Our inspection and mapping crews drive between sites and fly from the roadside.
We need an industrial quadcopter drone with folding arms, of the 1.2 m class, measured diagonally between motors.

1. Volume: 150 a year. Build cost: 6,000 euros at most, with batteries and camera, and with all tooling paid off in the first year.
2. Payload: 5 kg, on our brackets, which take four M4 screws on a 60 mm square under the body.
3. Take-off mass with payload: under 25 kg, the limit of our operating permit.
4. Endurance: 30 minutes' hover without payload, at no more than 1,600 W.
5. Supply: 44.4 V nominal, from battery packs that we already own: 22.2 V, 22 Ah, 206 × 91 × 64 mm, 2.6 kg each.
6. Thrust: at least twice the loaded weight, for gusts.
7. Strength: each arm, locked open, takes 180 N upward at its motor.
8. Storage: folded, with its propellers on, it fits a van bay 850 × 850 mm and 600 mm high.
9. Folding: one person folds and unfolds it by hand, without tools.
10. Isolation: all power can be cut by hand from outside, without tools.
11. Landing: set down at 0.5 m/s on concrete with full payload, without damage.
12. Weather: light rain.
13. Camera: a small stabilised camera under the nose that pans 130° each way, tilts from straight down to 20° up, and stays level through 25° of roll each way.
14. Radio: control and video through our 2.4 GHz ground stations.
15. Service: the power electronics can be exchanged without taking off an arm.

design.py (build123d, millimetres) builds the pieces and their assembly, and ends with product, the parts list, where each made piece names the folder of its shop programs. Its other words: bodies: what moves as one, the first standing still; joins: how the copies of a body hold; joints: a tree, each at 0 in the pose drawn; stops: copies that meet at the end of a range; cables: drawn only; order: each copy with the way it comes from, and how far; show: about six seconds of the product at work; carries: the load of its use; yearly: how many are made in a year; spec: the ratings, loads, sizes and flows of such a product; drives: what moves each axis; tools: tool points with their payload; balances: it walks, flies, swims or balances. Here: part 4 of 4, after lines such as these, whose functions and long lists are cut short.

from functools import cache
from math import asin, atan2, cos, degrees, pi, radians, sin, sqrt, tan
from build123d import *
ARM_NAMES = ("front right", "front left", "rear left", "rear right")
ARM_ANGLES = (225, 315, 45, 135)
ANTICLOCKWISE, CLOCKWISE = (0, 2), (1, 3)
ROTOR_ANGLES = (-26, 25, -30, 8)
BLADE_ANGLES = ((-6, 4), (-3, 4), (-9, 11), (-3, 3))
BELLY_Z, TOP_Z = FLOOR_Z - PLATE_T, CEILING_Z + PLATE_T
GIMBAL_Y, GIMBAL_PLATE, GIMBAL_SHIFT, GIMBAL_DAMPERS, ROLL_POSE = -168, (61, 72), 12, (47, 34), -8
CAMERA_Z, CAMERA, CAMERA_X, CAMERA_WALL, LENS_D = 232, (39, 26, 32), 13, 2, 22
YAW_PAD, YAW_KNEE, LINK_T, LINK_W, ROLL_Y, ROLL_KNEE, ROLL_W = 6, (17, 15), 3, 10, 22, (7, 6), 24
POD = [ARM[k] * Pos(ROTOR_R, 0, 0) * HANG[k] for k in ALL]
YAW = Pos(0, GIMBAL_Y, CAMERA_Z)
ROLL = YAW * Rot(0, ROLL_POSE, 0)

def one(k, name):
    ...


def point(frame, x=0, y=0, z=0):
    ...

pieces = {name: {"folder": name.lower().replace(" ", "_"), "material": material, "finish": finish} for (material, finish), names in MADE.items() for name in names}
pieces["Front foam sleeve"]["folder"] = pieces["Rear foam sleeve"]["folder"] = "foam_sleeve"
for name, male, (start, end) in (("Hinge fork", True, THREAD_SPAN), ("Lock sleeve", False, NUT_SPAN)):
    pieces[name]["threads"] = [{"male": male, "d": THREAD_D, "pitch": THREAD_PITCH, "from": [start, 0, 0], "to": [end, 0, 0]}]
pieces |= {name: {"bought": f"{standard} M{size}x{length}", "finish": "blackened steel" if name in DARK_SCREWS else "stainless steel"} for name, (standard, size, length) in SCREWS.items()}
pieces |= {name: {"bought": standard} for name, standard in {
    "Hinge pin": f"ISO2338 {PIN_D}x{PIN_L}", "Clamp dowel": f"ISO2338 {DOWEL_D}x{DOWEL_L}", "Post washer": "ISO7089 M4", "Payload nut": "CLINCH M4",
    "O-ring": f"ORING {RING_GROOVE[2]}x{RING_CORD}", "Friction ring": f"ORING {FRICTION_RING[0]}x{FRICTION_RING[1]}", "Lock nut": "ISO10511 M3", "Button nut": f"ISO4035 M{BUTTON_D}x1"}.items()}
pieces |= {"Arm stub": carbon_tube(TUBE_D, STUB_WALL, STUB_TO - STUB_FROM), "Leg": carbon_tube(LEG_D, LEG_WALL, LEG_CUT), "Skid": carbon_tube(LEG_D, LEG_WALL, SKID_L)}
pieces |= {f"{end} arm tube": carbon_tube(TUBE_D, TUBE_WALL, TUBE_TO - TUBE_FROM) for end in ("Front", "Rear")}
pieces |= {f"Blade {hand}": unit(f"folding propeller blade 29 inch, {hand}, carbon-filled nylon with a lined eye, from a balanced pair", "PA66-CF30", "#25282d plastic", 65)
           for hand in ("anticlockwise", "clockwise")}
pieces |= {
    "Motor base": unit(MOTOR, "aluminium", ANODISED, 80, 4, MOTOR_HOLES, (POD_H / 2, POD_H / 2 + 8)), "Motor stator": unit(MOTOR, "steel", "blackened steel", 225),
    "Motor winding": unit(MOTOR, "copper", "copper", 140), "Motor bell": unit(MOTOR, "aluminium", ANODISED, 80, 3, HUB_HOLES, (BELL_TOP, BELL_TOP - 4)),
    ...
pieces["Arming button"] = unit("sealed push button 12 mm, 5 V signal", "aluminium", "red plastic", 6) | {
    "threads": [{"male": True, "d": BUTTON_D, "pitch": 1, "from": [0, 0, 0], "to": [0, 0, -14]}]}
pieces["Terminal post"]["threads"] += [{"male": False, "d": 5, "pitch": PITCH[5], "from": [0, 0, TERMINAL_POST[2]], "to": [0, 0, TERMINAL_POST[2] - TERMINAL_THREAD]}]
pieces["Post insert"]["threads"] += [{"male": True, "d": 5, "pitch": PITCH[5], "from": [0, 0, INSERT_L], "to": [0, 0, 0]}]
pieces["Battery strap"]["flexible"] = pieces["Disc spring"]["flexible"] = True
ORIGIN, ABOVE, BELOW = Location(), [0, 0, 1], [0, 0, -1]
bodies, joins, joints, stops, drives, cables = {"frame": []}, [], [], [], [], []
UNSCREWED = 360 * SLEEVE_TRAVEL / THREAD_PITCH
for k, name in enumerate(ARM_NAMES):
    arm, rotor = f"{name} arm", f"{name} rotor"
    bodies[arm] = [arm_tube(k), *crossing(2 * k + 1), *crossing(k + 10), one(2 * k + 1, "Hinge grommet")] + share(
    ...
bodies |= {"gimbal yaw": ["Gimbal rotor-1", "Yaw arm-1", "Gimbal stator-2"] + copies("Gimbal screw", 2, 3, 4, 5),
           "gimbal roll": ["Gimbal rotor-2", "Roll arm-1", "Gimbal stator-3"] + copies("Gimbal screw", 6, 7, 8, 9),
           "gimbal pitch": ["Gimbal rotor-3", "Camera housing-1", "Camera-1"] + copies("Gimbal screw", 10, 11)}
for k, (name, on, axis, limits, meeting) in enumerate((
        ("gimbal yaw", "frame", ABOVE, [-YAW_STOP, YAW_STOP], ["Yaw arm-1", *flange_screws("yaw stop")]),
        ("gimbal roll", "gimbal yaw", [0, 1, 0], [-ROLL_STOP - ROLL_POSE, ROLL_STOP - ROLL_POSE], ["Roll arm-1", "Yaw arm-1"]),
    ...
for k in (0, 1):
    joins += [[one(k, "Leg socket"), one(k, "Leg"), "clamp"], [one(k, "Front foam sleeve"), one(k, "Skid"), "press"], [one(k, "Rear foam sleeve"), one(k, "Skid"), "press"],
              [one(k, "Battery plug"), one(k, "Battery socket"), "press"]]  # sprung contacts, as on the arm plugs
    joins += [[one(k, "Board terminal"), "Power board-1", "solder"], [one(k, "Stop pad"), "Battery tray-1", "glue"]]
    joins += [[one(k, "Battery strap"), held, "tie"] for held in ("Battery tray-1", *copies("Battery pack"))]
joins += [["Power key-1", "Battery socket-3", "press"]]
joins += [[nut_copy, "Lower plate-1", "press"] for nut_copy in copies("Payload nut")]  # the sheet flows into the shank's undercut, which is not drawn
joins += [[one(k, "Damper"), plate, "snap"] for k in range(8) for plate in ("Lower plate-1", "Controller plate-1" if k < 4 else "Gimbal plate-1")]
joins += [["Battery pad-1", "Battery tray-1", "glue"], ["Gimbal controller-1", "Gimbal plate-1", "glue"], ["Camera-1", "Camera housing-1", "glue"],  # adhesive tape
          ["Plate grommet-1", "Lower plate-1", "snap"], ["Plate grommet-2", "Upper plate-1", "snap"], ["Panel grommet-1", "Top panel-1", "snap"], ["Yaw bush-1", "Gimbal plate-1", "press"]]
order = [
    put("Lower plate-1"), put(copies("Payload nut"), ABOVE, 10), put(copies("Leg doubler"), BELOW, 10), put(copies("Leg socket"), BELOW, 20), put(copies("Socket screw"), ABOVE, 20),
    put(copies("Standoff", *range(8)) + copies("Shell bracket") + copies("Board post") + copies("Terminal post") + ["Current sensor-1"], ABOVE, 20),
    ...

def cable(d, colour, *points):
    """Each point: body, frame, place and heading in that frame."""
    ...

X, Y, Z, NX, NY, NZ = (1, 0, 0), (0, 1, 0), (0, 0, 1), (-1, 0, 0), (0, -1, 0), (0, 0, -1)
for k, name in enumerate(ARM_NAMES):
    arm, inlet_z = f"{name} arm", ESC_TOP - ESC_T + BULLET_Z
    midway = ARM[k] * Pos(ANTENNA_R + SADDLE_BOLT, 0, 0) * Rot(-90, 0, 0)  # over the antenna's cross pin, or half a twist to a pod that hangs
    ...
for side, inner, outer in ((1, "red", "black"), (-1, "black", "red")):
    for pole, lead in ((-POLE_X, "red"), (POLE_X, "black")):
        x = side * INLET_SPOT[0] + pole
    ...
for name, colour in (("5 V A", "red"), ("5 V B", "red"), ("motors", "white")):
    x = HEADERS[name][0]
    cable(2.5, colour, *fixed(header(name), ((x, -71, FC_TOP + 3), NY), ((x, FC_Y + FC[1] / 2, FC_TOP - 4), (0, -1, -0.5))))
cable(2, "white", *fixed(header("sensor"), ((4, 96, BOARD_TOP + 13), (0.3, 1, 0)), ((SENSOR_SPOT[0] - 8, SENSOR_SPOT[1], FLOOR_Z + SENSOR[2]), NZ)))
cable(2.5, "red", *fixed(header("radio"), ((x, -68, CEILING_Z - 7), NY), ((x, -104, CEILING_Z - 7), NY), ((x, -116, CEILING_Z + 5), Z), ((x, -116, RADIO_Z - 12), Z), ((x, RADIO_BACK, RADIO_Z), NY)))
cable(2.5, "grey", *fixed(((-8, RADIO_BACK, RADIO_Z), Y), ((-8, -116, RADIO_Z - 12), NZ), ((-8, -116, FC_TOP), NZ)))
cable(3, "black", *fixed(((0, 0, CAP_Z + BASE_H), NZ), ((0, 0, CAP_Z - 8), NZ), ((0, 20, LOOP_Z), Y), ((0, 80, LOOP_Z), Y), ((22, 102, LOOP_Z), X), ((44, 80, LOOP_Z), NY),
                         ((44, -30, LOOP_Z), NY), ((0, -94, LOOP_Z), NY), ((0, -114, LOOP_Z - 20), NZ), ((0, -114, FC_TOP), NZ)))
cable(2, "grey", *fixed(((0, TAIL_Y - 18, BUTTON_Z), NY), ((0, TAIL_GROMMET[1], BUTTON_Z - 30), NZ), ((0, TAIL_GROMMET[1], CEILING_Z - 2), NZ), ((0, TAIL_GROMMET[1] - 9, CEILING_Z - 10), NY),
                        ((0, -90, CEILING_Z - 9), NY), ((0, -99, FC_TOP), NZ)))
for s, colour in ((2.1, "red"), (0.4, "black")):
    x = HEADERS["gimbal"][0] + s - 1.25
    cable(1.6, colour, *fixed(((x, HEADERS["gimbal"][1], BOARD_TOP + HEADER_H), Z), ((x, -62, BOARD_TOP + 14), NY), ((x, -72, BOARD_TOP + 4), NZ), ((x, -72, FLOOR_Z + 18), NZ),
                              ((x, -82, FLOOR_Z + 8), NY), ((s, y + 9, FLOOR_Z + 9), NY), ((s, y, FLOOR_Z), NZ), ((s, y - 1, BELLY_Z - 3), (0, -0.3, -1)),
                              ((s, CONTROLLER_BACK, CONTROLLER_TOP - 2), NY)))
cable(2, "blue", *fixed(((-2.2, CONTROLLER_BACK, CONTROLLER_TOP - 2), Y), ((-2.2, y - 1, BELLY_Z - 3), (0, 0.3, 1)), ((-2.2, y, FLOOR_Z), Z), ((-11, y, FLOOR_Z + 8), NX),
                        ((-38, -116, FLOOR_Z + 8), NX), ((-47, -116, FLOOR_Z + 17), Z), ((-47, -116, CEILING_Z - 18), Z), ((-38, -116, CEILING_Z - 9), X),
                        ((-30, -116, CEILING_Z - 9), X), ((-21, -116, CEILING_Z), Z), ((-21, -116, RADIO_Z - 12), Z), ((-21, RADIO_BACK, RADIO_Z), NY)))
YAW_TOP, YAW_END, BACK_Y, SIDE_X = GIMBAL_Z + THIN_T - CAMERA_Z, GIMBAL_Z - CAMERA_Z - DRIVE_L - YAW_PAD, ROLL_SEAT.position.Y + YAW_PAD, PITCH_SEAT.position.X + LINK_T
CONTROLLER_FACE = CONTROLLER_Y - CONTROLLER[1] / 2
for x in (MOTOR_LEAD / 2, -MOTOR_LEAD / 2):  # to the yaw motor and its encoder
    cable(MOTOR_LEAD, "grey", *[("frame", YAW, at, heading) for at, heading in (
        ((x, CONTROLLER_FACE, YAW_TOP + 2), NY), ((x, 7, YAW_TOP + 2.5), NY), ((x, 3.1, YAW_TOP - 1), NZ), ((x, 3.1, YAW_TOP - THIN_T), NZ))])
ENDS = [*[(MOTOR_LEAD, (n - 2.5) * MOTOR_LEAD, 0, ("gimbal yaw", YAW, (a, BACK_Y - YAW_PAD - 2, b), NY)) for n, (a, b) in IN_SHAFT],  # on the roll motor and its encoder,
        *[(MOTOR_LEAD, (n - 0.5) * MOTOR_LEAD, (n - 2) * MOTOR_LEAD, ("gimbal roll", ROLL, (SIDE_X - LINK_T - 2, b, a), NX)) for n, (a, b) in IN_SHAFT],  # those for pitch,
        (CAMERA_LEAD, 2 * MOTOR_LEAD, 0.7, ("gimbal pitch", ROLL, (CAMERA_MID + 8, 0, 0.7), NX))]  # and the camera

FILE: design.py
for d, x, z, end in ENDS:
    to_roll = [("frame", YAW, (4 * x, CONTROLLER_FACE, YAW_TOP + 4), NY), ("frame", YAW, (x, 4, YAW_TOP + 4), NY), ("frame", YAW, (x, 0, YAW_TOP), NZ),
               *[("gimbal yaw", YAW, at, heading) for at, heading in (
                   ((x, 0, YAW_END + 1), NZ), ((x, 5, YAW_END - 3), Y), ((x, 18, YAW_END - 4), (0, 1, -0.5)), ((x + 8, 32, 21), (0.2, 1, -1)),
                   ((x + 7, BACK_Y + 3, 13), (-0.5, 0.5, -1)), ((x, BACK_Y + 4, 4), NZ), ((x, BACK_Y, 0), NY))]]
    to_pitch = [("gimbal roll", ROLL, at, heading) for at, heading in (
        ((0, ROLL_Y + 1, z), NY), ((5, ROLL_Y - 3, z), X), ((13, ROLL_Y - 2.5, z + 7), (1, 0, 1.2)), ((SIDE_X - 1, 11, z + 15), (1, -0.6, 0)),
        ((SIDE_X + 5, 3, z + 8), (0, -0.4, -1)), ((SIDE_X, 0, z), NX))]
    through_pitch = [("gimbal roll", ROLL, (CAMERA_X, 0, z), NX)]
    cable(d, "black", *to_roll, *to_pitch * (end[0] != "gimbal yaw"), *through_pitch * (end[0] == "gimbal pitch"), end)

SPIN_UP = {f"{name} rotor": 1080 if k in ANTICLOCKWISE else -1080 for k, name in enumerate(ARM_NAMES)}
ACROSS = {f"{name} rotor": (ARM_ANGLES[k] + 90 - ROTOR_ANGLES[k]) % 360 for k, name in enumerate(ARM_NAMES)}  # hubs across the arms
BLADES_IN = {f"{name} blade {j + 1}": turn - BLADE_ANGLES[k][j] for k, name in enumerate(ARM_NAMES) for j, turn in enumerate((90, -90))}
product = {
    "name": "Folding industrial quadcopter", "yearly": 150, "balances": True,
    "pieces": pieces, "bodies": bodies, "joins": joins, "joints": joints, "stops": stops, "drives": drives, "cables": cables, "order": order,
    "tools": [{"on": "Lower plate-1", "at": [0, 0, BELLY_Z], "payload_kg": 5}],
    "carries": [{"on": ["Lower plate-1"], "newtons": 50}],
    "show": [{"move": SPIN_UP | {"gimbal roll": -ROLL_POSE, "gimbal yaw": 60, "gimbal pitch": -30}, "seconds": 1.5, "steady": True},
             {"move": {name: 2 * turn for name, turn in SPIN_UP.items()} | {"gimbal yaw": -100, "gimbal pitch": -80, "gimbal roll": 20}, "seconds": 1.5, "steady": True},
             {"move": {name: 3 * turn + ACROSS[name] for name, turn in SPIN_UP.items()} | {"gimbal yaw": 0, "gimbal pitch": 0, "gimbal roll": 0}, "seconds": 1.5},
             {"move": {f"{name} lock": UNSCREWED for name in ARM_NAMES} | BLADES_IN, "seconds": 1},
             {"move": {f"{name} fold": 90 for name in ARM_NAMES}, "seconds": 1.5}],
    "spec": {"grams": 14100,  # an estimate, with batteries and without payload
             "size": [None, None, 534], "volts": 44.4, "watts": 1600, "run_hours": 0.5,  # in hover, at the mass as built
             "loads": [{"on": one(k, "Motor pod"), "newtons": 180, "way": ABOVE, "at": point(POD[k])} for k in (0, 2)]}}
